**Powered walking exoskeleton for the legs**

**Who and why**
- One pilot with a complete spinal cord injury, up to 100 kg, who wants to stand up, walk and sit down again. The pilot balances on crutches; a helper walks alongside.

**Fit to the pilot**
- Hip to knee 440 mm, knee to ankle 410 mm, ankle axis 74 mm above the shoe's insole.
- Each leg's centre line lies 104 mm from the body's middle. Shoe size 43.
- The legs have no feeling: no hard edge on the skin, no pinch points.

**Motion**
- Eight driven axes: in each leg the hip sideways, the hip forward and back, the knee and the ankle.
- Hip 95° forward, 15° back and 12° to each side. Knee straight to 105°. Ankle 8° up and 20° down.
- Hip (forward and back) and knee reach 150°/s.

**Size and mass**
- At most 700 mm wide, for indoor doors.
- At most 350 mm behind the hip joint, for sitting on a bench.
- At most 45 kg.

**Power and safety**
- 48 V, 400 W on average, one hour per charge.
- The battery is changed without tools.
- An emergency stop cuts the motors and leaves the computer running.

**Use**
- Indoors and on dry pavement.
- The pilot gets in sideways from a wheelchair, without tools.

**Volume, cost and maker**
- One machine a year.
- Bought parts, material and outside work under €60,000.
- Built by a student engineering team with a small machine shop. It lays up no composites, and one machine can't pay for moulds or dies.

The designer's answer:

**What the joints must give**

I start with the weight. A 100 kg pilot and about 40 kg of machine make 140 kg, or 1,370 N. The hardest moment is rising from a chair. If the weight line passes 0.25 m behind the knees, each knee needs 1,370 / 2 × 0.25 = 171 N m. At push-off the load sits about 0.1 m ahead of one ankle: 137 N m. On one leg, the sideways hip axis holds the body's weight line off to its side. I can put that axis 70 mm from the middle, behind the pelvis, which makes it 1,370 × 0.07 = 96 N m for half a step.

**Two kinds of drive**

One kind of drive for all eight axes would be simplest, but neither kind suits them all.

A ball screw on a lever fails at the knee. Over 120° of travel its lever drops to half at both ends, so an 82 mm lever leaves 41 mm, and 171 N m then asks for 4.2 kN. A strain wave gear has no such lever, but it is heavy for the ankle. A size 25 gear with its motor weighs 1.6 kg in bought parts, against 0.4 kg for a small motor with its screw and nut. At the end of a swinging leg that matters.

So hip flexion and knee get four equal rotary units, and hip abduction and ankle get four equal linear units. Four of a kind also means one set of drawings, jigs and spares, which the cost aim needs.

**Rotary unit: keeping the hip narrow**

The motor could sit in line with the gear. With its encoder it would add about 33 mm a side, for 688 mm overall. That leaves 12 mm at a 700 mm door for someone who sways on crutches. I put the 89 mm motor beside the gear instead, 110 mm down the thigh, and join them with a toothed belt.

Pulleys of 30 and 36 teeth and a 100:1 gear, which gives 101:1 with its flexspline held, make 121:1. The motor's 3,500 rpm becomes 173°/s. Its 3.6 N m would give 436 N m without losses, so the gear sets the limit: 87 N m rated and 250 N m for moments. In walking I would hold the drive to about 204 N m, the repeated peak I take for this gear. The 171 N m of rising fits under that.

The gear's own crossed-roller bearing carries the joint. A turned drum round the gear has a rim, and what is left of that rim stops the link at both ends. The same drum serves hip and knee: a dowel in one of two holes sets it for either side of the motor.

**Linear unit: force at the worst angle**

A 12 × 2 ball screw with a 1 N m peak motor pushes 1 × 2π × 0.9 / 0.002 = 2.8 kN, taking 90 % efficiency. The ankle's lever is 58 mm, but only 52 mm at 25° down, so 140 N m needs 2.7 kN there. The abduction lever falls to 66 mm at 15° out, where 180 N m also needs 2.7 kN. Neither is shown yet: 3 to 5 % is to spare before the friction of the rod's bush and the key. That friction has to be worked out, and these peaks are to be tested.

The eyes are spherical and sit in double shear on 8 mm shoulder screws: 2,700 / (2 × 50) = 27 MPa. At the ankle the screw spans 26 mm and bending governs: 2,700 × 26 / 4 / 50 = 351 MPa, where class 12.9 yields at about 1,100 MPa. A brass key in the nut runs in a slot of the tube and takes the screw's torque, so none reaches the eyes.

**Frame, shells and the skin**

Carbon would be the light choice for frame and shells, but the shop can't lay it up. The bones, beams and backplate are milled from 7075 aluminium. The thigh bone forks round each motor, and the bearing housing is screwed to the fork's tips as well, so the leg's side moment passes the motor on both sides.

Shells, cuffs and covers are sintered in PA12, which needs no mould and can follow the pilot's body. PA12 is too soft to carry the straps alone. An 8 mm aluminium stay therefore runs from the backplate to the wings of each trunk shell, and an aluminium hoop backs each cuff. At the knee's rated torque the shin pushes with 87 / 0.126 = 690 N, through 20 mm of foam. Rising can make that 171 / 0.126 = 1,360 N, for which pad, hoop and rods are still to be calculated. The footplates are 6 mm aluminium, cut by laser.

The ankle height follows from the stack: 5 mm of tread, 6 of plate and 32 of shoe sole put the 74 mm ankle at 117 mm.

**Getting in**

A leg that lifts off would leave the helper holding about 12 kg and a bunch of plugs. Instead the hip arm turns outward by 60° on an upright pin behind the hip, and a quick-release pin locks it shut. The cables pass under that hinge and stay connected.

**Power and cables**

The battery holds 48 × 10 = 480 Wh against 400 Wh for the hour. At 46 mm thick it stands flat against the backplate and ends 248 mm behind the hip. The abduction encoders' brackets reach 294 mm with their screws, and set the backpack's 300 mm. The battery slides onto a plug in the floor of its tray and comes out by its handle, through a hatch with two thumb screws.

With all four two-axis drives in the backpack, every knee and ankle lead would cross the hip. I put one drive in each thigh, so only four cables cross: the drive's supply and bus, and the hip motor's two leads. At hip and knee the cables lie in a loop that rolls on the drum, so the joint doesn't pull them.

The stop button has two contacts. Each opens one of two switch banks in series, while the computer's supply stays on. Braking energy returns to the battery; above 56.5 V a 4.7 ohm resistor burns it, at 56.5² / 4.7 = 680 W for moments.

**Order of assembly**

Bearings go into housings and bones first. The rotary and linear units are built on the bench. Thigh and shank join at the knee, then come the foot, the ankle's actuator and its axle, and the leg's covers and cuffs. The hip beams go on the backplate, then the boards and the abduction actuators, then the legs. Their cables are plugged in before the backpack closes; shells and straps follow, and the battery goes in last. The pressure sole is plugged in before the shank's outer cover closes.

**Check against the brief**

- Pilot of 100 kg: to be tested, with a 100 kg dummy strapped in before anyone gets in.
- Fit: met in shoe size, 43, and in length, at 440, 410 and 74 mm, less 1 mm for the pressure sole, but missed at the shoes. The cuffs are centred at 104 mm, while the shoes stand at 112 mm, 8 mm outside the leg's centre line. A leg that swings 5° inward brings its foot in by 913 × sin 5° = 79.6 mm. Between the screws of the two inner strap anchors 79.6 mm is free. That leaves nothing for play, so short of 5° the other leg must already swing out too. With both shoes 8 mm further in, only 63.6 mm would be free. A flatter fastening for the instep strap has to be worked out before the shoes can move in. The move also lengthens the side lever on the ankle's bearings from 96 to 104 mm; their load is to be checked again.
- Eight axes and their travel: met at each joint, but 12° inward only with the other leg swung out. Metal stops stand at 20° back and 110° forward (hip), 15° each way (abduction), 0 and 120° (knee), 10° up and 25° down (ankle).
- Speed: 173°/s by calculation; under load, to be tested.
- Width: met, about 622 mm over the hip caps, but under 2 mm is free outside the lower edge of the hip motors' pulleys. With brakes it is to be checked again. Depth: met, 300 mm.
- Mass: not shown yet. My budget was 35.4 kg; the pieces as sized add up to nearer 41 kg, which leaves 4 kg for the brakes and the other changes. Their masses have to be added in, and the machine is to be weighed.
- One hour at 400 W and 48 V: met on paper, 1.2 hours with a fresh battery, before the brakes' current. They may draw 480 - 400 = 80 W at most.
- Battery change without tools: met. The transfer needs no tools either, but getting in straight from the side is missed: the trunk shells' side wings stay in place and the pilot must lean forward to get past them. That, and whether 60° is enough beside a wheelchair, is to be tested. The wings on the side of entry must fold away by hand, with the shells parted there and a joint in their stays that locks, and bears the straps and the trunk's side push. That joint has to be worked out.
- Emergency stop: met in the circuit, to be tried on each build. Holding the pilot up after it is missed, for want of brakes.
- Skin and pinch points: to be tested. Foam lines the shin. The stops of hip and knee would close on a finger, so at each a ring on the link turns round the drum: 127 mm inside on a rim of 125 mm, which leaves a gap of 1 mm. The liners of the trunk shells and thigh cuffs are still to be cut, at the pilot's fitting.
- Indoors and on dry pavement: to be tested, for the grip of the 5 mm rubber tread.
- Cost: not costed. Prices must be gathered and summed against the €60,000 before anything is ordered. Four equal units of each kind, bought gears and motors, and printed covers without moulds serve it.

One weak spot can't stay. No joint has a brake, which saves mass, so after a stop the helper must steady the pilot. That can't hold 140 kg: each hip and knee motor needs a spring-applied brake for more than 250 / 121 = 2.1 N m, as a stop can come at the drive's peak. That costs mass, current and width. How the pilot is then let down, and whether the other four axes need brakes too, has to be worked out. The weak spots that follow stay open too. The ankle's two bearings share only 26 mm between bracket and lever, so side loads on the foot work them hard: at least 1,370 × 96 / 26 = 5,060 N on each, if the whole weight passes through one ankle joint and none through the pilot's own leg. Whether bearings and axle bear that has to be worked out. The lever outside them is kept from turning only by the clamping of the axle and the eye's pin, so whether it bears its half of the peak force is to be tested. At the far ends of travel the linear units hold slightly less than their rated 60 and 75 N m, so the ratings must come down to 58 and 74 N m. The distribution board bears its peak current only for the seconds of rising; its heating over repeated rises needs a calculation.

**Knees that fold at a stop**

The model that follows still has them, its trunk wings are still fixed and its shoes still stand too far out. Brakes, folding wings and shoes must all be ready before the fitting, when the pilot first gets in.

design.py (build123d, millimetres) builds the pieces and their assembly, and ends with product, the parts list, where each made piece names the folder of its shop programs. Part 1 of 5:

FILE: design.py
"""Project MARCH powered exoskeleton: eight driven axes, built for one pilot."""

import math
from collections import defaultdict
from functools import cache

from build123d import *


# Skeleton. The robot faces -y. A leg link's own axes: X down the link, Y to the rear, Z outward from the robot's middle.
THIGH_LENGTH, SHANK_LENGTH, ANKLE_HEIGHT = 440, 410, 117
HIP_POSE, KNEE_POSE = 5, 11
ANKLE_POSE = KNEE_POSE - HIP_POSE
HIP_RANGE, KNEE_RANGE, ANKLE_RANGE = (-20, 110), (0, 120), (-25, 10)
ABDUCTION_RANGE, TRANSFER_RANGE = 15, 60
HIP_HEIGHT = ANKLE_HEIGHT + THIGH_LENGTH * math.cos(math.radians(HIP_POSE)) + SHANK_LENGTH * math.cos(math.radians(ANKLE_POSE))
HIP_FACE, KNEE_FACE, LINK_T = 225, 200, 12  # output faces of the two rotary units, from the middle

# Metric screws: pitch, clearance hole, counterbore
PITCH = {2: 0.4, 3: 0.5, 4: 0.7, 5: 0.8, 6: 1.0, 8: 1.25, 15: 1.0, 18: 1.0}
CLEAR = {2: 2.4, 3: 3.4, 4: 4.5, 5: 5.5, 6: 6.6, 8: 8.4}
COUNTERBORE = {3: 6.5, 4: 8, 5: 10, 6: 11, 8: 15}
LEAD_IN, TIGHT, SNUG = 0.4, 0.03, 0.02  # interference in aluminium: of pins and large bearings; of small bearings

# Rotary unit, along its axis from the output face
GEAR_D, SPLINE_D, GEAR_RATIO = 110, 85, 100  # hat-type strain wave gear, size 25
OUTPUT_T, RING_FACE, PLATE_FOOT, GEAR_BACK, PLATE_TOP = 10, 20, 42, 44, 53
OUTPUT_D, OUTPUT_PILOT, CODE_RING_BORE, CODE_RING_D = 90, 40, 88, 93
OUTPUT_CIRCLE, GEAR_CIRCLE, OUTPUT_POCKET, OUTPUT_WEB = 77, 102, (14, 31), 4.5
DRUM_D, DRUM_LIP, STOP_BORE, STOP_D, STOP_END = 114, 14, 111, 125, -10
DRUM_STEP, DRUM_DOWEL, DRUM_DOWEL_D, DRUM_DOWEL_L = 21, 59.4, 4, 35
NECK_ANGLE, HIP_NECK = 120, 50  # middle of the link's swing, from the motor; width of the hip arm at the stops
HIP_NECK_DROP = 15
MOTOR_OFFSET, MOTOR_D, MOTOR_CIRCLE, MOTOR_END = 110, 89, 30, 10
BELT_PITCH, MOTOR_TEETH, INPUT_TEETH, BELT_WIDTH, PULLEY_FOOT, PULLEY_TOP = 5, 30, 36, 9, 54, 65.5  # HTD 5M
IDLER_AT, IDLER_D, IDLER_THROW = (53, 25.5), 28, 2  # the eccentric takes up belts of 389 to 391.4
ENCODER_LEGS, ENCODER_HOLES = [(67, 25), (67, -25)], [(0, 10), (0, -10)]
SPIGOT_D, SPIGOT_L, LEG_D, CLOSE_M3 = 6, 2.5, 9, 3.2  # an encoder's carrier stands in two reamed seats, and holds the chip within 0.2 of the axis
PLATE_HALF, PLATE_LENGTH = 54, 200

# Thigh; screws are measured from the nearer joint
BONE_FACE = 222
BONE_SCREWS = [(x, y * side) for x, y in ((128, 48), (160, 46), (172, 24)) for side in (1, -1)]
BONE_DOWELS = [(145, 47), (145, -47)]
FORK_SCREWS = [(65.5, 48), (65.5, -48)]
THIGH_POSTS = [(x, y * side) for x, y in ((72, 40), (186, 46)) for side in (1, -1)]
DRIVE_HOLES = [(x, y) for x in (158, 194) for y in (34, -34)]
CLIP_HOLES, GUARD_HOLES = [(108, 48), (108, -48)], [(0, 52.5), (0, -52.5)]
COVER_WALL, COVER_SPLIT, COVER_STEP, SHROUD_T, FRONT_LINE = 2, 226, 208, 1.5, 14
HIP_COVER_R, WAIST_HALF, KNEE_WAIST_HALF, KNEE_COVER_R, CAP_D, CAP_HOLE, CAP_COLLAR = 78, 67, 69, 73, 128, 100, 4.5
UPPER_INNER, UPPER_SEAM, UPPER_OUTER = ((0, 208), (226, 199)), ((0, 262), (226, 249)), ((0, 302), (226, 289))
LOWER_INNER, LOWER_SEAM, LOWER_OUTER = ((226, 195), (440, 178)), ((226, 249), (440, 238)), ((226, 289), (440, 272))

# Shank and foot
SHANK_FRONT, SHANK_REAR, SHANK_TOP, SHANK_BOTTOM = -56, 87, 80, 432
SHANK_INNER, SHANK_SEAM, SHANK_OUTER = ((90, 183), (425, 174)), ((90, 226), (425, 206)), ((90, 262), (425, 242))
SHANK_POSTS, SHANK_WEB = [(160, 12), (190, -18), (345, -18)], 196
FOOT_X, TREAD_T, FOOTPLATE_T, OUTSOLE_T, SOLE_T = 112, 5, 6, 16, 32
SHOE_HEEL, SHOE_TOE = -78, 222
BRACKET_FACE, BRACKET_T, LEVER_FACE, LEVER_T, BRACKET_FOOT = 185, 10, 221, 8, 172
ANKLE_PUSH, ANKLE_ANCHOR, ANKLE_LEVER = 208, (140, 58), (0, 58)  # plane, top eye and rod eye of the actuator
ANKLE_STOP_R, ANKLE_STOP_D = 30, 8

# Pelvis: x, y and z from the middle of the hip axis
PLATE_FRONT, PLATE_BACK, BEAM_Y, BEAM_T, BEAM_H, BRIDGE_FRONT, BRIDGE_T = 190, 202, 232, 40, 62, 262, 12
SPINE_X, SPINE_H = 34, 18  # the backplate's two ribs
PIVOT_X, PIVOT_Z, HINGE_X, LOCK_REACH, LOCK_SINK = 70, -32, 252, 36, 7
ABDUCTION_LEVER, ABDUCTION_ANCHOR = (80, 19), (178, 249)  # rod eye from the pivot; top eye
BEAM_STOP_R, BEAM_STOP_D = 33, 10
PACK_FRONT, PACK_BACK, PACK_BOTTOM, PACK_SPLIT, PACK_TOP = 186, 300, -70, 281, 460
HOOD_SCREWS = [(x, z) for x in (98, -98) for z in (305, 425)]
LID_SCREWS = [(x, z) for x in (104, -104) for z in (30, 255)]
POD_SCREWS = [(150, 205), (150, 250)]
SHELL_T, SHELL_HALF, SHELL_SPLIT = 4.5, 189, 252
TORSO_SCREWS = [(x, z) for x in (45, -45) for z in (290, 410)]
PELVIC_SCREWS = [(side * x, z) for side in (1, -1) for x, z in ((34, -54), (52, 148))]
WEBBING, PAD_T, BELT_T = 2, 5, 5

PELVIS = Pos(0, 0, HIP_HEIGHT)
HIP = PELVIS * Location(Plane(origin=(0, 0, 0), x_dir=(0, 0, -1), z_dir=(1, 0, 0)))
THIGH = HIP * Rot(0, 0, -HIP_POSE)
SHANK = THIGH * Pos(THIGH_LENGTH, 0, 0) * Rot(0, 0, KNEE_POSE)
ANKLE = SHANK * Pos(SHANK_LENGTH, 0, 0) * Rot(0, 0, -ANKLE_POSE)
FLOOR = Pos(FOOT_X, ANKLE.position.Y, 0) * Rot(0, 0, -90)  # X to the toe, Y outward
FLIP = Rot(180, 0, 0)
UP = (Align.CENTER, Align.CENTER, Align.MIN)


# ---------------------------------------------------------------- features

def polar(radius, angle, about=(0, 0)):
    return about[0] + radius * math.cos(math.radians(angle)), about[1] + radius * math.sin(math.radians(angle))


def circle_of(diameter, count, start=0):
    return [polar(diameter / 2, start + 360 * k / count) for k in range(count)]


def along(line, s):
    (s0, z0), (s1, z1) = line
    return z0 + (z1 - z0) * (s - s0) / (s1 - s0)


def post(d, z0, z1, spots=((0, 0),), on=Plane.XY, mode=Mode.ADD):
    with Locations(*[Location(on) * Pos(x, y, min(z0, z1)) for x, y in spots]):
        Cylinder(d / 2, abs(z1 - z0), align=UP, mode=mode)


def bore(d, z0, z1, spots=((0, 0),), on=Plane.XY):
    post(d, z0, z1, spots, on, Mode.SUBTRACT)


def sink(d, depth, mouth, way, spots=((0, 0),), on=Plane.XY):
    """A 90 degree countersink, d across at the face, running into it along way."""
    with Locations(*[Location(on) * Pos(x, y, mouth) * Rot(0 if way > 0 else 180, 0, 0) for x, y in spots]):
        Cone(d / 2, d / 2 - depth, depth, align=UP, mode=Mode.SUBTRACT)


def seat(d, mouth, floor, spots=((0, 0),), on=Plane.XY):
    """A fitted bore with its lead-in."""
    bore(d, mouth, floor, spots, on)
    sink(d + 2 * LEAD_IN, LEAD_IN, mouth, floor - mouth, spots, on)


def tapped(d, mouth, floor, spots=((0, 0),), on=Plane.XY):
    """A blind thread with its deeper core hole."""
    bore(d, mouth, floor, spots, on)
    bore(d - PITCH[d], floor, floor + math.copysign(2 * PITCH[d], floor - mouth), spots, on)


def block(x, y, z, mode=Mode.ADD, on=Plane.XY):
    with Locations(Location(on) * Pos(min(x), min(y), min(z))):
        Box(abs(x[1] - x[0]), abs(y[1] - y[0]), abs(z[1] - z[0]), align=Align.MIN, mode=mode)


def corners(points):
    """Each corner (x, y, radius) of an outline as the start, middle and end of its round."""
    out = []
    for before, here, after in zip(points[-1:] + points[:-1], points, points[1:] + points[:1]):
        p, radius = Vector(*here[:2]), here[2] if len(here) > 2 else 0
        u, v = (Vector(*before[:2]) - p).normalized(), (Vector(*after[:2]) - p).normalized()
        half = math.radians(u.get_angle(v)) / 2
        reach = radius / math.tan(half) if radius else 0
        out.append((p + u * reach, p + (u + v).normalized() * (radius / math.sin(half) - radius), p + v * reach) if radius else (p, p, p))
    return out


def outline(*points):
    """A face of straight sides and round corners."""
    rounds, edges = corners(list(points)), []
    for (a, m, b), following in zip(rounds, rounds[1:] + rounds[:1]):
        if (a - b).length > 1e-6:
            edges.append(Edge.make_three_point_arc(a, m, b))
        if (b - following[0]).length > 1e-6:
            edges.append(Edge.make_line(b, following[0]))
    face = Face(Wire(edges))
    return face if face.normal_at().Z > 0 else -face


def both_sides(*points):
    return outline(*points, *[(-p[0], *p[1:]) for p in reversed(points) if p[0]])


def both_edges(*points):
    return outline(*points, *[(p[0], -p[1], *p[2:]) for p in reversed(points) if p[1]])


def rounded(x, y, radius):
    return outline((x[0], y[0], radius), (x[1], y[0], radius), (x[1], y[1], radius), (x[0], y[1], radius))


def wrapped(*wheels):
    """The face inside a band that runs anticlockwise round wheels (x, y, radius); a negative radius lies outside it."""
    spans = []
    for (x0, y0, r0), (x1, y1, r1) in zip(wheels, wheels[1:] + wheels[:1]):
        angle = math.degrees(math.atan2(y1 - y0, x1 - x0) - math.acos((r0 - r1) / math.hypot(x1 - x0, y1 - y0)))
        spans.append((angle, polar(r0, angle, (x0, y0)), polar(r1, angle, (x1, y1))))
    edges = []
    for (before, _, a), (after, b, c), (x, y, r) in zip(spans[-1:] + spans[:-1], spans, wheels):
        turn = (after - before) % 360 if r > 0 else -((before - after) % 360)
        edges += [Edge.make_three_point_arc(a, polar(r, before + turn / 2, (x, y)), b), Edge.make_line(b, c)]
    return Face(Wire(edges))


def with_eye(face):
    """A link's outline blended into the round eye that is bolted to a rotary unit."""
    with BuildSketch() as sketch:
        add(face)
        Circle(OUTPUT_D / 2)
        fillet([v for v in sketch.vertices() if abs(math.hypot(v.X, v.Y) - OUTPUT_D / 2) < 0.01 and face.distance_to(v) < 0.01], 10)
    return sketch.face()


def arc_slot(radius, start, end, width, about=(0, 0)):
    middle, half = (start + end) / 2, width / 2
    spot = lambda r, angle: polar(r, angle, about)
    return Face(Wire([Edge.make_three_point_arc(spot(radius + half, start), spot(radius + half, middle), spot(radius + half, end)),
                      Edge.make_three_point_arc(spot(radius + half, end), polar(half, end + 90, spot(radius, end)), spot(radius - half, end)),
                      Edge.make_three_point_arc(spot(radius - half, end), spot(radius - half, middle), spot(radius - half, start)),
                      Edge.make_three_point_arc(spot(radius - half, start), polar(half, start - 90, spot(radius, start)), spot(radius + half, start))]))


def slab(face, z0, z1, on=Plane.XY, mode=Mode.ADD):
    extrude(Location(on) * Pos(0, 0, z0) * face, amount=z1 - z0, dir=on.z_dir, mode=mode)


def pocket(face, z0, z1, on=Plane.XY):
    slab(face, z0, z1, on, Mode.SUBTRACT)


def turned(*profile, mode=Mode.ADD):
    """A solid of revolution from corners (diameter, z)."""
    revolve(Plane.XZ * outline(*[(d / 2, *rest) for d, *rest in profile]), Axis.Z, mode=mode)


SIDE = Plane.YZ  # sketches in y and z, raised along x
FRONT = Plane.XZ  # sketches in x and z, raised along -y


def other_hand(part):
    with BuildPart() as piece:
        add(part.mirror(Plane.XZ))
    return piece.part


# ---------------------------------------------------------------- leg covers

def sloped(line, lift=0):
    """The plane through a line (s, z), with X down the link."""
    rise = along(line, 1) - along(line, 0)
    return Plane(origin=(0, 0, along(line, 0) + lift), x_dir=(1, 0, rise), z_dir=(-rise, 0, 1))


def cushion(shape, inner, outer, wall, rims, ruled=False):
    """A cover's body between two sloping faces. rims: (share of the way out, lift, inset) of each outline; wall shrinks it all round."""
    wires = []
    for share, lift, inset in rims:
        line = [(s, along(inner, s) + share * (along(outer, s) - along(inner, s))) for s in (0, 100)]
        edge = 1 if abs(lift) < 1 else 0.7 if abs(lift) < 5 else 0.3
        wires.append(sloped(line, lift + wall * edge * {0: 1, 1: -1}.get(share, 0)) * shape(inset + wall * (1.3 - edge if abs(lift) < 5 and share in (0, 1) else 1)).outer_wire())
    return Solid.make_loft(wires, ruled)


THIGH_RIMS = [(0, 0, 14), (0, 3, 7), (0, 11, 2.6), (0.3, 0, 0.4), (0.5, 0, 0), (0.7, 0, 1.2), (1, -13, 3.4), (1, -4, 7), (1, 0, 14)]
KNEE_PLANE = Plane((THIGH_LENGTH, 0, 0), x_dir=(-1, 0, 0), z_dir=(0, 0, 1))


def hip_outline(inset):
    return wrapped((0, 0, HIP_COVER_R - inset), (COVER_SPLIT + 20, 0, WAIST_HALF - 1 - inset))


def knee_outline(inset):
    return wrapped((COVER_SPLIT - 20, 0, KNEE_WAIST_HALF - inset), (THIGH_LENGTH, 0, KNEE_COVER_R - inset))


def between(s0, s1):
    return Solid.make_box(s1 - s0, 400, 400, Plane((s0, -200, 0)))


def outward_of(*line):
    """All that lies outward of a seam through points (s, z)."""
    return Solid.extrude(FRONT.offset(-200) * outline(*line, (line[-1][0], 400), (line[0][0], 400)), (0, -400, 0))


def cover_posts(spots, outer, face, line, head=0):
    """Bosses from a cover's wall to the frame: inserts in the outer half, sunk screws in the inner."""
    for x, y in spots:
        wall = along(line, x) + (-1.2 if outer else 1.2)
        post(10 if outer else 12, face, wall, [(x, y)])
        if not outer:
            bore(9, wall - 5, head, [(x, y)])
    if outer:
        bore(5, face, face + 8, spots)
    else:
        bore(5, head, face, spots)


@cache
def upper_thigh_shell():
    body = lambda wall: cushion(hip_outline, UPPER_INNER, UPPER_OUTER, wall, THIGH_RIMS)
    with BuildPart() as shell:
        add(body(0) & between(-100, COVER_STEP))
        add(body(1.5) & between(COVER_STEP - 5, COVER_SPLIT - 0.6))
        add(body(COVER_WALL) & between(-100, COVER_STEP - 3), mode=Mode.SUBTRACT)
        add(body(COVER_WALL + 1.5) & between(COVER_STEP - 10, COVER_SPLIT + 5), mode=Mode.SUBTRACT)
        pocket(outline((0, 0), (80, 42, 4), (104, 100), (-100, 100), polar(130, 222)), HIP_FACE - LINK_T - 1.5, HIP_FACE + 41)  # the hip arm swings here
        pocket(outline((0, 0), polar(130, 165), polar(130, 222)), HIP_FACE, HIP_FACE + 56)  # window on the drum
    return shell.part


@cache
def lower_thigh_shell():
    body = lambda wall: cushion(knee_outline, LOWER_INNER, LOWER_OUTER, wall, THIGH_RIMS)
    with BuildPart() as shell:
        add(body(0) & between(COVER_SPLIT, 600))
        add(body(COVER_WALL), mode=Mode.SUBTRACT)
        pocket(outline((0, 0), (78, -50), (104, -100), (-100, -100), polar(130, 152)), KNEE_FACE - LINK_T - 1, KNEE_FACE + 46, KNEE_PLANE)  # the shank swings here
        pocket(outline((0, 0), polar(130, 180), polar(130, 148)), KNEE_FACE - LINK_T - 1, KNEE_FACE + 1, KNEE_PLANE)  # and the ears of its stop guard
        pocket(rounded((15, 130), (-100, -52), 4), KNEE_FACE + 40, KNEE_FACE + 64, KNEE_PLANE)  # room for the shank cover's ear
    return shell.part


UPPER_PARTING = [(-100, along(UPPER_SEAM, -100)), (300, along(UPPER_SEAM, 300))]
LOWER_PARTING = [(200, along(LOWER_SEAM, 200)), (530, along(LOWER_SEAM, 530))]
KNEE_POSTS = [(THIGH_LENGTH - x, y) for x, y in THIGH_POSTS]
THIGH_HEADS, FORK_FACE = BONE_FACE - 7, BONE_FACE + HIP_FACE - KNEE_FACE
THIGH_BRACKET_AT, THIGH_BRACKET_H, THIGH_BRACKET_FOOT = (252, 23), 30, (14, 37)
SHIN_BRACKET_AT, SHIN_BRACKET_H, SHIN_BRACKET_FOOT, SHIN_BRACKET_L = (126, -20), 42, (-29, 22), 27


def knee_lip(gap):
    """Below the knee the inner cover reaches further out."""
    face = outline((455 + gap, -20), (455 + gap, -100), (540, -100), (540, -51 - gap), (481, -20 - gap))
    return Solid.extrude(Pos(0, 0, 200) * face, (0, 0, 61 - gap))


def bracket_window(at, height, foot):
    return rounded((at[0] - height / 2 - 1, at[0] + height / 2 + 1), (foot[0] - 1, foot[1] + 3), 1.5)


def motor_shroud(face, side, floor, top, unit):
    """A wall from an inner cover's floor up to the bone, between the link's slot and the motor's bell"""
    bell, radius = (MOTOR_OFFSET, 0), MOTOR_D / 2 + 4
    for start, end, height in ((42, 140, top - 0.5), (140, 156, face + CARRIER_FACE - CARRIER_T - 1.5)):
        wall = Location(unit) * arc_slot(radius, *sorted((side * start, side * end)), SHROUD_T, bell)
        add(Solid.extrude(wall, (0, 0, height)) & outward_of(*[(s, along(floor, s) + 1) for s in (-100, 530)]))


@cache
def make_upper_outer_cover():
    with BuildPart() as piece:
        add(upper_thigh_shell() & outward_of(*UPPER_PARTING))
        cover_posts(THIGH_POSTS, True, HIP_FACE + PLATE_TOP, UPPER_OUTER)
        post(CAP_HOLE + 5, -CAP_COLLAR, -1, on=sloped(UPPER_OUTER))
        bore(CAP_HOLE, -6, 3, on=sloped(UPPER_OUTER))
    return piece.part


@cache
def make_upper_inner_cover():
    with BuildPart() as piece:
        add(upper_thigh_shell() - outward_of(*[(s, z - 0.6) for s, z in UPPER_PARTING]))
        motor_shroud(HIP_FACE, 1, UPPER_INNER, FORK_FACE, Plane.XY)
        cover_posts(THIGH_POSTS[:2], False, FORK_FACE, UPPER_INNER, THIGH_HEADS)
        cover_posts(THIGH_POSTS[2:], False, BONE_FACE, UPPER_INNER, THIGH_HEADS)
    return piece.part


@cache
def make_lower_outer_cover():
    with BuildPart() as piece:
        add(lower_thigh_shell() & (outward_of(*LOWER_PARTING) - knee_lip(0)))
        line = Solid.extrude(sloped(LOWER_SEAM, FRONT_LINE) * rounded((COVER_SPLIT + 5, THIGH_LENGTH + 10), (-100, 0), 1), (0, 0, 1.2))
        add(line - cushion(knee_outline, LOWER_INNER, LOWER_OUTER, 0.5, THIGH_RIMS), mode=Mode.SUBTRACT)  # the second line down its front
        cover_posts(KNEE_POSTS, True, KNEE_FACE + PLATE_TOP, LOWER_OUTER)
    return piece.part


@cache
def make_lower_inner_cover():
    with BuildPart() as piece:
        add(lower_thigh_shell() - (outward_of(*[(s, z - 0.6) for s, z in LOWER_PARTING]) - knee_lip(0.6)))
        motor_shroud(KNEE_FACE, -1, LOWER_INNER, BONE_FACE, KNEE_PLANE)
        cover_posts(KNEE_POSTS, False, BONE_FACE, LOWER_INNER, THIGH_HEADS)
        pocket(bracket_window(THIGH_BRACKET_AT, THIGH_BRACKET_H, THIGH_BRACKET_FOOT), 170, 205)
    return piece.part


@cache
def make_hip_cap():
    ceiling, rim, catch = 3.5, CAP_HOLE / 2, -CAP_COLLAR
    with BuildPart() as piece:
        turned((0, ceiling), (CAP_HOLE + 3, ceiling), (CAP_HOLE + 3, 0), (CAP_D, 0), (CAP_D, 5, 3.5), (0, 6))
        finger = Plane.XZ * outline((rim - 1.7, ceiling + 0.5), (rim - 1.7, catch - 3), (rim - 0.4, catch - 3), (rim + 0.5, catch - 0.9), (rim + 0.5, catch - 0.6), (rim - 0.2, catch + 0.1), (rim - 0.2, ceiling + 0.5))
        for k in range(4):  # snap fingers, sloped both ways
            revolve(Rot(0, 0, 90 * k + 45) * finger, Axis.Z, 18)
        block((CAP_D / 2 - 6, CAP_D), (-6, 6), (0, 2), Mode.SUBTRACT)  # pry notch
    return piece.part


SHANK_RIMS = [(0, 0, 11), (0, 4, 4), (0, 12, 0), (1, -15, 0), (1, -4.5, 5), (1, 0, 13)]


def shank_outline(inset):
    return rounded((0, SHANK_BOTTOM - inset), (SHANK_FRONT + inset, SHANK_REAR - inset), 24 - inset)


@cache
def shank_shell():
    body = lambda wall: cushion(shank_outline, SHANK_INNER, SHANK_OUTER, wall, SHANK_RIMS, ruled=True)
    with BuildPart() as shell:
        add(body(0))
        add(body(COVER_WALL), mode=Mode.SUBTRACT)
        pocket(outline((-10, -70), (104, -70), (96, -36, 60), (SHANK_TOP, 30, 60), (SHANK_TOP + 2, 74), (140, 74), (140, 100), (-10, 100)), 150, 300)
        pocket(outline(polar(77, -30), polar(140, 60, polar(77, -30)), (-10, 140), (-10, -40)), 150, 257.2)  # clears the thigh when the knee folds
        pocket(rounded((SHANK_BOTTOM - 30, 460), (SHANK_FRONT + 4, SHANK_REAR - 4), 6), BRACKET_FACE - 4, LEVER_FACE + LEVER_T + 7)  # the ankle bracket comes out here
        pocket(rounded((SHANK_LENGTH, 460), (ANKLE_LEVER[1] - 10, ANKLE_LEVER[1] + 10), 4), BRACKET_FACE - 8, BRACKET_FACE)  # and the nut of its rod eye
    return shell.part


SHANK_PARTING = [(0, along(SHANK_SEAM, 0)), (460, along(SHANK_SEAM, 460))]
SHANK_HEADS = KNEE_FACE - LINK_T - 3


@cache
def make_shank_outer_cover():
    with BuildPart() as piece:
        add(shank_shell() & outward_of(*SHANK_PARTING))
        cover_posts(SHANK_POSTS, True, SHANK_WEB, SHANK_OUTER)
    return piece.part


@cache
def make_shank_inner_cover():
    with BuildPart() as piece:
        add(shank_shell() - outward_of(*[(s, z - 0.6) for s, z in SHANK_PARTING]))
        cover_posts(SHANK_POSTS, False, KNEE_FACE - LINK_T, SHANK_INNER, SHANK_HEADS)
        pocket(bracket_window(SHIN_BRACKET_AT, SHIN_BRACKET_H, SHIN_BRACKET_FOOT), 170, 190)
    return piece.part


# ---------------------------------------------------------------- backpack

def tower(rows, wall, shape):
    return Solid.make_loft([Pos(0, 0, z) * shape(*sizes, wall).outer_wire() for z, *sizes in rows])


def pack_section(half, back, wall):
    return both_sides((half - wall, PACK_FRONT - 2 * wall), (half - wall, back - wall, 36 - wall))


def pack_posts(spots, body):
    for x, z in spots:
        add(Solid.make_cylinder(6.5, PACK_BACK - PLATE_BACK, Plane((x, PLATE_BACK, z), z_dir=(0, 1, 0))) & body)
    bore(9, -PLATE_BACK - 4, -PACK_BACK - 5, spots, FRONT)
    bore(CLEAR[4], -PLATE_BACK, -PLATE_BACK - 4, spots, FRONT)


HOOD_ROWS = [(PACK_SPLIT + 1, 168), (297, 152), (318, 138), (345, 131), (385, 127), (425, 124), (446, 122)]
STOP_BUTTON_AT = (248, 385)
STOP_BUTTON_X = 131
POWER_SWITCH_AT, POWER_SWITCH_X = (222, 345), 136
HATCH_HALF, HATCH_Y, HATCH_T, HATCH_SCREWS = 101, (194, 257), 2.5, [(91, 225), (-91, 225)]


def hatch_outline(grow):
    return rounded((-HATCH_HALF - grow, HATCH_HALF + grow), (HATCH_Y[0] - grow, HATCH_Y[1] + grow), 8 + grow)


@cache
def make_battery_hatch():
    """Its two ribs keep the battery down on its plug."""
    under, battery = PACK_TOP - HATCH_T, (BATTERY_AT * Pos(0, -BATTERY_SIZE[1] / 2)).position.Z
    with BuildPart() as piece:
        slab(hatch_outline(0), under, PACK_TOP)
        for side in (1, -1):
            slab(rounded(sorted((side * 58, side * 62)), (PLATE_BACK + 4, PLATE_BACK + 42), 1.5), battery + 0.2, under)
        bore(CLEAR[4], under, PACK_TOP, HATCH_SCREWS)
    return piece.part


@cache
def make_backpack_hood():
    rows = [(z, half, PACK_BACK) for z, half in HOOD_ROWS]
    crown = lambda wall: Solid.make_loft([Pos(0, 0, z) * pack_section(half, back, wall).outer_wire() for z, half, back in
                                          (rows[-1], (PACK_TOP - 4 - wall / 2, 118, PACK_BACK - 4), (PACK_TOP - wall, 109, PACK_BACK - 13))])
    with BuildPart() as piece:
        add([tower(rows, 0, pack_section), crown(0)])
        post(44, 120, STOP_BUTTON_X, [STOP_BUTTON_AT], SIDE)
        post(28, 120, POWER_SWITCH_X + 6, [POWER_SWITCH_AT], SIDE)
        bore(23, POWER_SWITCH_X, POWER_SWITCH_X + 6, [POWER_SWITCH_AT], SIDE)  # the collar guards the button from knocks
        add([tower([(PACK_SPLIT, 169, PACK_BACK)] + rows[1:], COVER_WALL, pack_section), crown(COVER_WALL)], mode=Mode.SUBTRACT)
        bore(38, 110, STOP_BUTTON_X - 3, [STOP_BUTTON_AT], SIDE)
        bore(22.4, 110, 140, [STOP_BUTTON_AT], SIDE)  # IEC 60947 22 mm panel hole
        bore(23, 110, POWER_SWITCH_X - 3, [POWER_SWITCH_AT], SIDE)
        bore(16.2, 110, 140, [POWER_SWITCH_AT], SIDE)  # IEC 60947 16 mm panel hole
        pack_posts(HOOD_SCREWS, tower(rows, COVER_WALL / 2, pack_section))
        slab(hatch_outline(3), PACK_TOP - HATCH_T - COVER_WALL, PACK_TOP - 1)
        post(10, PACK_TOP - 12, PACK_TOP - 1, HATCH_SCREWS)
        pocket(hatch_outline(0.3), PACK_TOP - HATCH_T, PACK_TOP)
        pocket(rounded((-80, 80), (HATCH_Y[0] + 5, HATCH_Y[1] - 5), 3), PACK_TOP - 12, PACK_TOP)  # the battery comes out here
        bore(5, PACK_TOP - 10, PACK_TOP, HATCH_SCREWS)
        for z in range(330, 420, 14):  # vents
            pocket(rounded((-50, 50), (z, z + 4), 1.9), -PACK_BACK - 5, -PACK_BACK + 6, FRONT)
    return piece.part


LID_HALF, LID_FOOT_HALF = 128, 122


@cache
def make_backpack_lid():
    rows = lambda wall: [(PACK_BOTTOM + wall, LID_FOOT_HALF, PACK_BACK), (PACK_SPLIT + wall, LID_HALF, PACK_BACK)]
    with BuildPart() as piece:
        add(tower(rows(0), 0, pack_section))
        add(tower(rows(COVER_WALL), COVER_WALL, pack_section), mode=Mode.SUBTRACT)
        pocket(rounded((170, 268), (-90, 42), 6), -140, 140, SIDE)  # the hip beams and the legs' cables swing here
        pocket(rounded((170, 258), (150, 290), 6), -140, 140, SIDE)  # the backplate's ears and the actuators' cables
        pack_posts(LID_SCREWS, tower(rows(0), COVER_WALL / 2, pack_section))
        for z in (*range(-40, 0, 12), *range(200, 250, 12)):  # vents
            pocket(rounded((-70, 70), (z, z + 4), 1.9), -PACK_BACK - 5, -PACK_BACK + 6, FRONT)
    return piece.part


POD_ROOT, POD_ROWS = 129, [(44, 190, 182, 272), (160, 208, 179, 282), (PACK_SPLIT - 1, 222, 176, 290)]


def pod_section(reach, front, back, wall):
    return outline((POD_ROOT - 2 * wall, front + wall), (reach - wall, front + wall, 22 - wall), (reach - wall, back - wall, 46 - wall), (POD_ROOT - 2 * wall, back - wall))


@cache
def make_actuator_pod():
    inside = [(POD_ROWS[0][0] - 1, *POD_ROWS[0][1:]), POD_ROWS[1], (POD_ROWS[2][0] - COVER_WALL, *POD_ROWS[2][1:])]
    with BuildPart() as piece:
        add(tower(POD_ROWS, 0, pod_section))
        add(tower(POD_ROWS, -2, pod_section) & Solid.extrude(FRONT.offset(-170) * outline((140, 276), (196, 276, 6), (192, 200, 60), (166, 164, 12), (140, 164)), (0, 20, 0)))  # raised front panel
        add(tower(inside, COVER_WALL, pod_section), mode=Mode.SUBTRACT)
        post(12, -PLATE_FRONT, -178, POD_SCREWS, FRONT)
        bore(8, -PLATE_FRONT + 4, -170, POD_SCREWS, FRONT)
        bore(CLEAR[4], -PLATE_FRONT, -170, POD_SCREWS, FRONT)
    return piece.part


# ---------------------------------------------------------------- body shells and straps

def bow(half, back, middle, tips, shrink, power=2.7):
    """A U that is widest at y = middle, closed at y = back, with straight arms to y = tips."""
    a, b = half - shrink, back - middle - math.copysign(shrink, back - middle)
    curve = [(math.cos(t), math.sin(t)) for t in (math.pi * k / 12 for k in range(13))]
    curve = [Vector(a * c / (n := (abs(c) ** power + abs(s) ** power) ** (1 / power)), middle + b * s / n) for c, s in curve]
    return Edge.make_spline([Vector(a, tips), Vector(a, (tips + middle) / 2), *curve, Vector(-a, (tips + middle) / 2), Vector(-a, tips)])


def horseshoe(half, back, middle, tips, wall, power=2.7):
    outer, inner = (bow(half, back, middle, tips, shrink, power) for shrink in (0, wall))
    return Wire([outer, Edge.make_line(outer @ 1, inner @ 1), inner, Edge.make_line(inner @ 0, outer @ 0)])


def hollow(bows):
    """The room inside a shell, from its bows at each height."""
    return Solid.make_loft([Wire([edge, Edge.make_line(edge @ 1, edge @ 0)]) for edge in bows])


def strap_run(points):
    """The straights (start, end) and bends (start, middle, end) of a strap's middle line through corners (x, y, radius)."""
    rounds = corners([points[0][:2], *points[1:-1], points[-1][:2]])
    return [part for here, following in zip(rounds, rounds[1:]) for part in ([here] if (here[0] - here[2]).length > 1e-6 else []) + [(here[2], following[0])]]


FOLD = 6  # a strap's tail doubles back round a bar at its start, and lies this far outside it


def strap_edges(strap, tail=False):
    """A strap's middle line, or its tail's. off: how far it lies to the right of its path; start: where along the path it begins, and end, where it ends;
    tail: the length of path that its tail lies beside, on the left if negative."""
    through = lambda spots: Edge.make_line(*spots) if len(spots) == 2 else Edge.make_three_point_arc(*spots)
    off, start, end, edges, run = strap.get("off", 0), strap.get("start", 0), strap.get("end", math.inf), [], 0
    if tail:
        off, end = off + math.copysign(FOLD, strap["tail"]), start + abs(strap["tail"])
    for part in strap_run(strap["path"]):
        edge = through(part)
        a, b = max((start - run) / edge.length, 0), min((end - run) / edge.length, 1)
        run += edge.length
        if b > a:
            edges.append(through([edge @ k + (edge % k).cross(Vector(0, 0, off)) for k in ((a, b) if len(part) == 2 else (a, (a + b) / 2, b))]))
    return edges


def strap_spot(strap, s):
    """The place s along a strap (from its end, if negative), on its right-hand face: X along it, Z off that face."""
    path = Wire(strap_edges(strap))
    s %= path.length
    way = path % (s / path.length)
    off = Vector(way.Y, -way.X, 0)
    return Location(Plane(path @ (s / path.length) + off * strap["t"] / 2 + Vector(0, 0, strap.get("slope", 0) * s), x_dir=way, z_dir=off))


def slanted_spot(strap, s):
    return strap_spot(strap, s) * Rot(0, 0, math.degrees(math.atan(strap.get("slope", 0))))


# The fixed end of a strap is squeezed under a clamp plate by a row of M4 screws, 20 from its cut end
CLAMP_HOLES = {25: (7, -7), 38: (0, 13, -13), 50: (15, -15), 80: (0, 28, -28)}  # by the strap's width
STRAP_END, PLATE_W, PLATE_T, INSERT_DEPTH = 20, 14, 2, 7
STRAP_EYE_T, STRAP_EYE_BAR, BAR_W = FOLD - WEBBING, 18, 5


def clamp_holes(width):
    return [(0, y) for y in CLAMP_HOLES[width]]


def insert_holes(strap):
    """Where a stay lies under the strap."""
    return [spot for spot in clamp_holes(strap["width"]) if spot[1] or not strap.get("on_stay")]


@cache
def make_strap_clamp(width):
    with BuildPart() as piece:
        slab(rounded((-PLATE_W / 2, PLATE_W / 2), (-width / 2, width / 2), 4), 0, PLATE_T)
        bore(CLEAR[4], 0, PLATE_T, clamp_holes(width))
    return piece.part


@cache
def make_patch(length, width, thickness):
    with BuildPart() as piece:
        slab(rounded((-length / 2, length / 2), (-width / 2, width / 2), 3), 0, thickness)
    return piece.part


@cache
def make_strap_eye(width):
    """A leg strap is drawn tight round its bar, so that the hook and loop takes half of the pull at most."""
    with BuildPart() as piece:
        slab(rounded((-PLATE_W / 2, STRAP_EYE_BAR + BAR_W), (-width / 2 - 5, width / 2 + 5), 4), 0, STRAP_EYE_T)
        pocket(rounded((STRAP_EYE_BAR - 9, STRAP_EYE_BAR), (-width / 2 - 1, width / 2 + 1), 1), 0, STRAP_EYE_T)
        bore(CLEAR[4], 0, STRAP_EYE_T, clamp_holes(width))
    return piece.part


@cache
def make_strap_keeper(width):
    with BuildPart() as piece:
        slab(rounded((-width / 2 - 2, width / 2 + 2), (-WEBBING - 1, FOLD + 1), 2), -7, 7, SIDE)
        pocket(rounded((-width / 2 - 1, width / 2 + 1), (-WEBBING, FOLD), 1), -7, 7, SIDE)
    return piece.part


def make_strap(strap):
    half, t, slope = strap["width"] / 2, strap["t"], strap.get("slope", 0)
    section = lambda half: outline((-half, -t / 2), (half, -t / 2), (half, t / 2), (-half, t / 2))
    square = half / math.hypot(1, slope)
    with BuildPart() as piece:
        for tail in (False, True)[:1 + ("tail" in strap)]:
            run = 0
            for edge in strap_edges(strap, tail):
                steps = 1 if edge.geom_type == GeomType.LINE else 6
                faces = [Plane(edge @ (k / steps) + Vector(0, 0, slope * (run + edge.length * k / steps)), x_dir=(0, 0, 1), z_dir=edge % (k / steps)) * section(half) for k in range(steps + 1)]
                if not run and "tail" in strap:  # the fold lies square to a slanted strap
                    faces[0] = Plane(edge @ 0, x_dir=Vector(0, 0, 1) - edge % 0 * slope, z_dir=edge % 0 + Vector(0, 0, slope)) * section(square)
                add(Solid.make_loft([face.outer_wire() for face in faces]) if slope else Solid.sweep(faces[0], edge))
                run += edge.length
        if "tail" in strap:
            start, side = slanted_spot(strap, 0) * Pos(0, 0, -t / 2), math.copysign(1, strap["tail"])
            add(start * Solid.revolve(SIDE * section(square), 180, Axis((0, 0, side * FOLD / 2), (0, side, 0))))
        for s in strap.get("screws", []):
            bore(CLEAR[4], 1, -t - 1, clamp_holes(strap["width"]), Plane(strap_spot(strap, s)))
    return piece.part


def bridge_over(webbing, length):
    """A piece of fabric that is sewn down on both sides of a strap and its tail."""
    half, top = webbing / 2 + 2, -FOLD - WEBBING
    side = [(half, top, 3), (half + 4.5, 0, 3), (half + 9, 0)]
    return {"path": [*[(-x, *rest) for x, *rest in side[::-1]], *side], "width": length, "t": WEBBING}


def strap_seat(strap, at):
    """Where a strap's clamped end lies on its shell."""
    return at * strap_spot(strap, strap["screws"][0]) * Pos(0, 0, -strap["t"])


def eye_seat(strap, at):
    """Where the eye is screwed down that a strap doubles back through."""
    return at * slanted_spot(strap, 0) * (Pos(0, 0, 0) if strap["tail"] > 0 else Pos(0, 0, -strap["t"]) * FLIP) * Pos(-STRAP_EYE_BAR, 0, 0)


def strap_pad(strap, place, room, depth=14, skirt=(0, 0)):
    """A flat pad for a strap's inserts, outside the shell's wall; skirt: how far it runs on beyond the strap's two edges."""
    half = strap["width"] / 2
    add(Solid.extrude(place * rounded((-10, 10), (-half - skirt[0], half + skirt[1]), 5), Plane(place).z_dir * -depth) - room)
    bore(5, 0, -INSERT_DEPTH, insert_holes(strap), Plane(place))


STAY_T, STAY_DEPTH, STAY_TIP = 8, 14, 6
CHEST_STAY = {"z": 334, "half": SHELL_HALF, "screw": 14, "knee": (118, 140), "inner": 130, "foot": 92, "back": PLATE_FRONT}
BELT_TILT, BELT_Z, BELT_CLAMP = 22, 104, 66
PELVIC_STAY = {"z": BELT_Z + BELT_CLAMP * math.sin(math.radians(BELT_TILT)), "half": 175, "screw": BELT_CLAMP * math.cos(math.radians(BELT_TILT)), "knee": (100, 40), "inner": 102, "foot": 110,
               "window": [(88, 166), (117, 172), (142, 136), (118, 153)], "back": PLATE_FRONT - SPINE_H - 0.5}  # it passes in front of the backplate's ribs
STAYS = (CHEST_STAY, PELVIC_STAY)


def stay_screws(stay):
    return [(side * stay["foot"], stay["z"]) for side in (1, -1)]


def stay_outline(stay, play=0):
    half, tip, foot, back = stay["half"], stay["screw"] - 8 - play, stay["foot"], stay["back"]
    step = [(foot - 40, back, 20), (foot - 8, PLATE_FRONT, 3)] if back < PLATE_FRONT else []
    return both_sides(*step, (foot + 7, PLATE_FRONT, 3), (half, *stay["knee"]), (half, tip, 1), (half - STAY_TIP, tip, 1), (half - STAY_TIP, back - STAY_DEPTH, stay["inner"]))


def make_stay(stay):
    with BuildPart() as piece:
        slab(stay_outline(stay), 0, STAY_T)
        if "window" in stay:
            for side in (1, -1):
                pocket(outline(*[(side * x, y, 2) for x, y in stay["window"]]), 0, STAY_T)
        tapped(4, -PLATE_FRONT, -PLATE_FRONT + 10, [(x, STAY_T / 2) for x, _ in stay_screws(stay)], FRONT)
        for side in (1, -1):
            bore(4, side * stay["half"], side * (stay["half"] - STAY_TIP - 1), [(stay["screw"], STAY_T / 2)], SIDE)
    return piece.part


def stay_groove(stay):
    pocket(stay_outline(stay, 1), stay["z"] - STAY_T / 2 - 0.2, stay["z"] + STAY_T / 2 + 0.2)
    bore(5, -stay["half"], stay["half"], [(stay["screw"], stay["z"])], SIDE)


BELT_X, BELT_FRONT_X, CHEST_X, HARNESS_Y = PELVIC_STAY["half"] + BELT_T / 2, 173, CHEST_STAY["half"] + WEBBING / 2, -18
BELT_AT = Pos(0, 0, BELT_Z) * Rot(BELT_TILT, 0, 0)
BELT_SIDE = [(BELT_FRONT_X, -48, 30), (BELT_FRONT_X, 14, 60), (BELT_X, 50, 60), (BELT_X, BELT_CLAMP + STRAP_END)]  # inside the thigh cover's rim at full abduction
CHEST_AT, CHEST_END, CHEST_Y = Pos(0, 0, CHEST_STAY["z"]), CHEST_STAY["screw"] + STRAP_END, HARNESS_Y - PAD_T - WEBBING / 2

# The straps are drawn pulled in on the empty machine, with their tails through the buckles' adjusters. Let out to 25 of tail, the chest strap gains 235 (a chest 295 deep),
# the belt 135 and each harness strap 70. Each tab is drawn on the left side, and turned over onto the right.
TURNED_OVER = Rot(0, 180, 0)
BUCKLE_BARS, BUCKLE_END = {50: 24, 38: 19, 25: 14}, 10  # from a buckle's middle to the bar of each adjuster, by the webbing's width
BELT_TAB = {"path": [(145, -60), *BELT_SIDE], "width": 80, "t": BELT_T, "screws": [-STRAP_END], "on_stay": True}
WAIST_BELT = {"path": [(-141, -61.7), (-80, -88, 120), (80, -88, 120), *BELT_SIDE], "width": 80, "t": BELT_T, "screws": [-STRAP_END], "on_stay": True}
BELT_BUCKLE_S, BELT_GAP, ON_BELT = 13, math.dist((-BELT_TAB["path"][0][0], BELT_TAB["path"][0][1]), WAIST_BELT["path"][0]), {"off": (BELT_T + WEBBING) / 2, "width": 50, "t": WEBBING}
BELT_TAB_WEBBING = {"path": BELT_TAB["path"], "start": BUCKLE_BARS[50] - BELT_BUCKLE_S - BELT_GAP, "end": 56, "tail": 22, **ON_BELT}
BELT_WEBBING = {"path": WAIST_BELT["path"], "start": BUCKLE_BARS[50] + BELT_BUCKLE_S, "end": 212, "tail": 160, **ON_BELT}
CHEST_BUCKLE_X, CHEST_SIDE = -74, [(CHEST_X, CHEST_Y, 10), (CHEST_X, CHEST_END)]
CHEST_TAB = {"path": [(BUCKLE_BARS[38] - CHEST_BUCKLE_X, CHEST_Y), *CHEST_SIDE], "width": 38, "t": WEBBING, "tail": 85, "screws": [-STRAP_END], "on_stay": True}
CHEST_STRAP = {**CHEST_TAB, "path": [(BUCKLE_BARS[38] + CHEST_BUCKLE_X, CHEST_Y), *CHEST_SIDE], "tail": 200}
BELT_ENDS, CHEST_ENDS = [(BELT_TAB, BELT_AT * TURNED_OVER), (WAIST_BELT, BELT_AT)], [(CHEST_TAB, CHEST_AT * TURNED_OVER), (CHEST_STRAP, CHEST_AT)]

# The harness lies flat below its waist and leans back above it. Its own axes: X across, Y up, Z to the front.
HARNESS_AT = Pos(0, HARNESS_Y, 334) * Rot(90, 0, 0)
HARNESS_WAIST, HARNESS_BEND, HARNESS_LEAN, HARNESS_R = 34, 22, 20, 60
HARNESS_LOW = [(HARNESS_WAIST, HARNESS_BEND), (HARNESS_WAIST, -34, 30), (126, -96, 14), (100, -140, 14), (0, -92, 60)]
HARNESS_HIGH = [(HARNESS_WAIST, 0), (HARNESS_WAIST, 14, 20), (92, 84, 80), (130, 158, 12), (88, 180, 12), (52, 104, 60), (0, 62, 24)]
HARNESS_UPPER = Pos(0, HARNESS_BEND, -HARNESS_R) * Rot(-HARNESS_LEAN, 0, 0) * Pos(0, 0, HARNESS_R)
STRAP_ON_PAD = Location(Plane((0, 0, PAD_T + WEBBING / 2), x_dir=(1, 0, 0), z_dir=(0, 1, 0)))
SHOULDER_AT = HARNESS_AT * HARNESS_UPPER * Pos(86, 122) * Rot(0, 0, 64) * STRAP_ON_PAD
SHOULDER_STRAP = {"path": [(76, 0), (96, 0, 20), (111, 45)], "width": 25, "t": WEBBING, "tail": 24, "screws": [-STRAP_END]}
FLANK_AT = HARNESS_AT * Pos(78, -94) * Rot(0, 0, -28) * STRAP_ON_PAD
FLANK_STRAP = {"path": [(54, 0), (118, 0, 36), (118, 66)], "width": 25, "t": WEBBING, "tail": 24, "screws": [-STRAP_END]}
HARNESS_TAB = {"path": [(0, 0), (97, 0)], "width": 25, "t": WEBBING, "tail": 95}
HARNESS_SLEEVE, HARNESS_LOOP = bridge_over(25, 80), bridge_over(38, 46)  # a tab's tail is tucked into the sleeve; the chest strap slides in the loop
HARNESS_PATCH, HARNESS_PATCH_AT = (46, 52, WEBBING), HARNESS_AT * HARNESS_UPPER * Pos(0, 28, PAD_T)


def across(place):
    """The same place on the robot's right side."""
    plane, turn = Plane(place), lambda v: (-v.X, v.Y, v.Z)
    return Location(Plane(turn(plane.origin), x_dir=turn(plane.x_dir), z_dir=turn(plane.z_dir)))


def shoulder_lugs(room):
    """A lug on each shoulder wing, from its wall to the end of a harness strap."""
    for place in (strap_seat(SHOULDER_STRAP, SHOULDER_AT), across(strap_seat(SHOULDER_STRAP, SHOULDER_AT))):
        add(room & Solid.extrude(place * rounded((-10, 60), (-13, 13), 5), Plane(place).z_dir * -11))
        bore(5, 0, -INSERT_DEPTH, insert_holes(SHOULDER_STRAP), Plane(place))


@cache
def make_chest_harness():
    with BuildPart() as piece:
        slab(both_sides(*HARNESS_LOW), 0, PAD_T)
        revolve(FRONT.offset(-HARNESS_BEND) * outline((-HARNESS_WAIST, 0), (HARNESS_WAIST, 0), (HARNESS_WAIST, PAD_T), (-HARNESS_WAIST, PAD_T)),
                Axis((0, HARNESS_BEND, -HARNESS_R), (-1, 0, 0)), HARNESS_LEAN)
        slab(both_sides(*HARNESS_HIGH), 0, PAD_T, Plane(HARNESS_UPPER))
    return piece.part


# The thin foam liners of the shells and thigh cuffs are cut to the pilot at the fitting, and not drawn
# Rows of the shells: height, half width, y of the back. Shells and cuffs are printed
TORSO_ROWS = [(240, 181, 158), (300, 181, 166), (360, 183, 169), (420, 194, 168), (480, 212, 158), (540, 228, 136), (600, 244, 104)]
PELVIC_ROWS = [(-95, 184, 146), (-40, 183, 160), (10, 176, 164), (60, 170, 162), (115, 169, 157), (170, 169, 152), (215, 175, 154), (260, 181, 160)]
RIB_DEPTHS, RIB_W, RIB_LINE = (8, 14, 16, 16, 18, 12, 1), 8, [(45, 290), (45, 410), (136, 566)]  # behind each shoulder wing, by row


def shell_body(rows):
    return Solid.make_loft([Pos(0, 0, z) * horseshoe(half, back, 20, -50, SHELL_T) for z, half, back in rows])


def shell_room(rows):
    return hollow([Pos(0, 0, z) * bow(half, back, 20, -50, SHELL_T / 2) for z, half, back in rows])


def shell_posts(rows, spots):
    for x, z in spots:
        back = next(along(((a[0], a[2]), (b[0], b[2])), z) for a, b in zip(rows, rows[1:]) if a[0] <= z < b[0])
        post(20, -PLATE_FRONT, -back + 3.5, [(x, z)], FRONT)
        bore(11, -back - 1, -back + 20, [(x, z)], FRONT)
        bore(11, -PLATE_FRONT + 20, -back, [(x, z)], FRONT)
    bore(CLEAR[5], -PLATE_FRONT, -120, spots, FRONT)

@cache
def make_torso_shell():
    with BuildPart() as piece:
        add(shell_body(TORSO_ROWS))
        slab(outline((200, SHELL_SPLIT + 0.5), (132, SHELL_SPLIT + 0.5), (112, 290, 26), (-14, 284, 20), (-14, 370, 20), (124, 384, 20), (100, 450), (40, 470), (40, 620), (200, 620)), -260, 260, SIDE, Mode.INTERSECT)
        slab(both_sides((SHELL_HALF, 200), (SHELL_HALF, 395), (166, 400), (166, 450, 120), (190, 550, 50), (148, 602, 32), (76, 556, 120), (0, 440, 30)), -220, 100, FRONT, Mode.INTERSECT)
        room = shell_room(TORSO_ROWS)
        deep = hollow([Pos(0, 0, z) * bow(half + depth, back + depth, 20, -50, 0) for (z, half, back), depth in zip(TORSO_ROWS, RIB_DEPTHS)])
        for side in (1, -1):
            rib = outline(*[(side * (x - RIB_W / 2), z) for x, z in RIB_LINE], *[(side * (x + RIB_W / 2), z) for x, z in RIB_LINE[::-1]])
            add((Solid.extrude(FRONT * rib, (0, PLATE_FRONT, 0)) & deep) - room)
        shell_posts(TORSO_ROWS, TORSO_SCREWS)
        for strap, at in CHEST_ENDS:
            strap_pad(strap, strap_seat(strap, at), room)
        stay_groove(CHEST_STAY)
        shoulder_lugs(room)
    return piece.part


@cache
def make_pelvic_shell():
    with BuildPart() as piece:
        add(shell_body(PELVIC_ROWS))
        slab(outline((200, SHELL_SPLIT - 0.5), (132, SHELL_SPLIT - 0.5), (134, 182, 34), (0, 178, 40), (-36, 125, 30), (-5, 78, 20), (84, 62, 50), (112, -40, 40), (150, -95), (200, -95)), -260, 260, SIDE, Mode.INTERSECT)
        slab(both_sides((200, 300), (200, 20), (130, -86, 90)), -220, 100, FRONT, Mode.INTERSECT)
        shell_posts(PELVIC_ROWS, PELVIC_SCREWS)
        room, flank = shell_room(PELVIC_ROWS), strap_seat(FLANK_STRAP, FLANK_AT)
        for strap, at in BELT_ENDS:
            strap_pad(strap, strap_seat(strap, at), room, 20)
        stay_groove(PELVIC_STAY)
        strap_pad(FLANK_STRAP, flank, room, 20, (12, 0))
        strap_pad(FLANK_STRAP, across(flank), room, 20, (0, 12))
    return piece.part


# Cuffs: a U about the leg, which stands CUFF_X from the middle. Across a cuff, X is outward and Y to the rear; Z runs up the link.
CUFF_X, CUFF_T = 104, 4
CUFF = Location(Plane((0, 0, CUFF_X), x_dir=(0, 0, 1), z_dir=(-1, 0, 0)))
THIGH_CUFF_ROWS = [(-100, 83, 82), (-210, 77, 78), (-320, 69, 69), (-425, 62, 62)]
UPPER_STRAP_AT, LOWER_STRAP_AT, CALF_STRAP_AT = Pos(0, 0, -236), Pos(0, 0, -342), Pos(0, 0, -SHIN_BRACKET_AT[0])
UPPER_STRAP = {"path": [(-79, -44), (-79, -82, 20), (87, -82, 36), (87, -6)], "width": 50, "t": WEBBING, "slope": 0.34, "tail": 156, "screws": [-STRAP_END]}
LOWER_STRAP = {"path": [(-72, -44), (-72, -76, 20), (74, -76, 30), (74, -6)], "width": 50, "t": WEBBING, "tail": 138, "screws": [-STRAP_END]}
THIGH_STRAPS = [(UPPER_STRAP, UPPER_STRAP_AT), (LOWER_STRAP, LOWER_STRAP_AT)]
THIGH_STRAP_SEATS = [(strap, seat_of(strap, at)) for strap, at in THIGH_STRAPS for seat_of in (eye_seat, strap_seat)]
HOOP_HALF, HOOP_TIP, HOOP_TIP_T, CUFF_BACK, CUFF_STAY_T = 77, -4, 6, 80, 10
CUFF_SCREWS, WING_SCREWS = [(14, 0), (-14, 0)], [(3, 8), (3, -8)]
CUFF_BOLTS, DRIVER_HOLE = [(THIGH_BRACKET_AT[1], k * 7.5) for k in (1, -1)], 7  # the hoop's two screws into the bone, which a driver reaches through the inner wing
CUFF_RIBS = {1: (-135, -400), -1: (-208, -400)}  # from and to, down the outer and the inner wing
SHIN_HALF, SHIN_FRONT, SHIN_R, SHIN_WALL, SHIN_PAD_T, SHIN_HOOP_FRONT, SHIN_EYE = 57.5, -75, 43, 3, 20, -84.5, (-63, -38)
SHIN_ROD_X, SHIN_ROD_D, SHIN_RODS, SHIN_LUG, SHIN_LUG_W = 67, 12, (12, -12), 40, 19
SHIN_SCREWS, SHIN_RING = [(7, 12), (7, -12)], (-10, 0)
CALF_STRAP = {"path": [(SHIN_EYE[0] + WEBBING / 2, SHIN_EYE[1] + STRAP_EYE_BAR), (SHIN_EYE[0] + WEBBING / 2, 58, 45), (75, 58, 30), (75, -6)], "width": 38, "t": WEBBING, "tail": -165, "screws": [-STRAP_END]}
# Hook and loop bears 7 N/cm2 in shear: 280 N at a thigh strap and 410 N at the calf, where the rated torque puts 116 and 172 N on it.
THIGH_TAPE, INSTEP_TAPE = (90, 45, STRAP_EYE_T), (60, 45, STRAP_EYE_T)
CALF_TAPE = {"path": CALF_STRAP["path"], "off": -FOLD / 2, "start": 12, "end": 163, "width": 38, "t": STRAP_EYE_T}
# The shin lies on a foam pad, 52 ahead of the line from knee to ankle, and the calf in its strap, 57 behind it. The cuff's soft cover isn't drawn
PAD_R, PAD_WRAP = SHIN_R - SHIN_WALL - SHIN_PAD_T / 2, 70
PAD_CORNER = (SHIN_HALF - SHIN_R + PAD_R * math.tan(math.radians(PAD_WRAP / 2)), SHIN_FRONT + SHIN_WALL + SHIN_PAD_T / 2)
PAD_SIDE = [(*PAD_CORNER, PAD_R), polar(24, PAD_WRAP, PAD_CORNER)]
SHIN_PAD, SHIN_PAD_AT = {"path": [*[(-x, *rest) for x, *rest in PAD_SIDE[::-1]], *PAD_SIDE], "width": 120, "t": SHIN_PAD_T}, Pos(0, 0, -104)
BRACKET_PAD = {"path": [(54.5, -28), (54.5, -6, 8), (67, 6, 8), (67, 26)], "width": 48, "t": PAD_T}  # over the bracket's corner and the clamp's screws


def thigh_half(z):
    return next(along(((a[0], a[1]), (b[0], b[1])), z) for a, b in zip(THIGH_CUFF_ROWS, THIGH_CUFF_ROWS[1:]) if b[0] <= z <= a[0])


@cache
def make_thigh_cuff():
    """It is screwed into its hoop at the back and at both wings, where ribs run up and down to the straps."""
    middle, (y, _) = -THIGH_BRACKET_AT[0], WING_SCREWS[0]
    band = (middle - THIGH_BRACKET_H / 2 - 0.2, middle + THIGH_BRACKET_H / 2 + 0.2)
    at_hoop = lambda spots: [(u, middle + z) for u, z in spots]
    with BuildPart() as piece:
        add(Solid.make_loft([Pos(0, 0, z) * horseshoe(half, back, -4, -60, CUFF_T, 2.2) for z, half, back in THIGH_CUFF_ROWS]))
        slab(outline((100, -176), (10, -122, 60), (-44, -112, 20), (-48, -420, 26), (8, -412, 26), (42, -322, 30), (100, -320)), -100, 100, SIDE, Mode.INTERSECT)  # cut away behind, for the calf strap at full knee bend
        slab(outline((100, -112), (60, -124, 60), (-10, -186, 120), (-100, -206), (-100, -440), (100, -440)), -100, 100, FRONT, Mode.INTERSECT)
        slab(rounded((-22, 22), band, 4), -CUFF_BACK, -CUFF_BACK + 10.5, FRONT)
        bore(5, -CUFF_BACK, -CUFF_BACK + 8.8, at_hoop(CUFF_SCREWS), FRONT)
        room = hollow([Pos(0, 0, z) * bow(half, back, -4, -60, CUFF_T / 2, 2.2) for z, half, back in THIGH_CUFF_ROWS])
        for side, (top, foot) in CUFF_RIBS.items():
            crest = [(thigh_half(top) + 1, top), (HOOP_HALF + HOOP_TIP_T, band[1]), (HOOP_HALF, band[1]), (HOOP_HALF, band[0]), (HOOP_HALF + HOOP_TIP_T, band[0]), (thigh_half(foot) + 1, foot), (50, foot), (50, top)]
            add(Solid.extrude(FRONT.offset(-HOOP_TIP) * outline(*[(side * x, z) for x, z in crest]), (0, 2 * (y - HOOP_TIP), 0)) - room)
        bore(5, -HOOP_HALF, HOOP_HALF, at_hoop(WING_SCREWS), SIDE)
        bore(COUNTERBORE[5], 0, HOOP_HALF, at_hoop(CUFF_BOLTS), SIDE)
        bore(DRIVER_HOLE, -HOOP_HALF, 0, at_hoop(CUFF_BOLTS), SIDE)
        for strap, place in THIGH_STRAP_SEATS:
            strap_pad(strap, place, room)
    return piece.part


def shin_section(inset):
    return both_sides((SHIN_HALF - inset, 0), (SHIN_HALF - inset, SHIN_FRONT + inset, SHIN_R - inset))
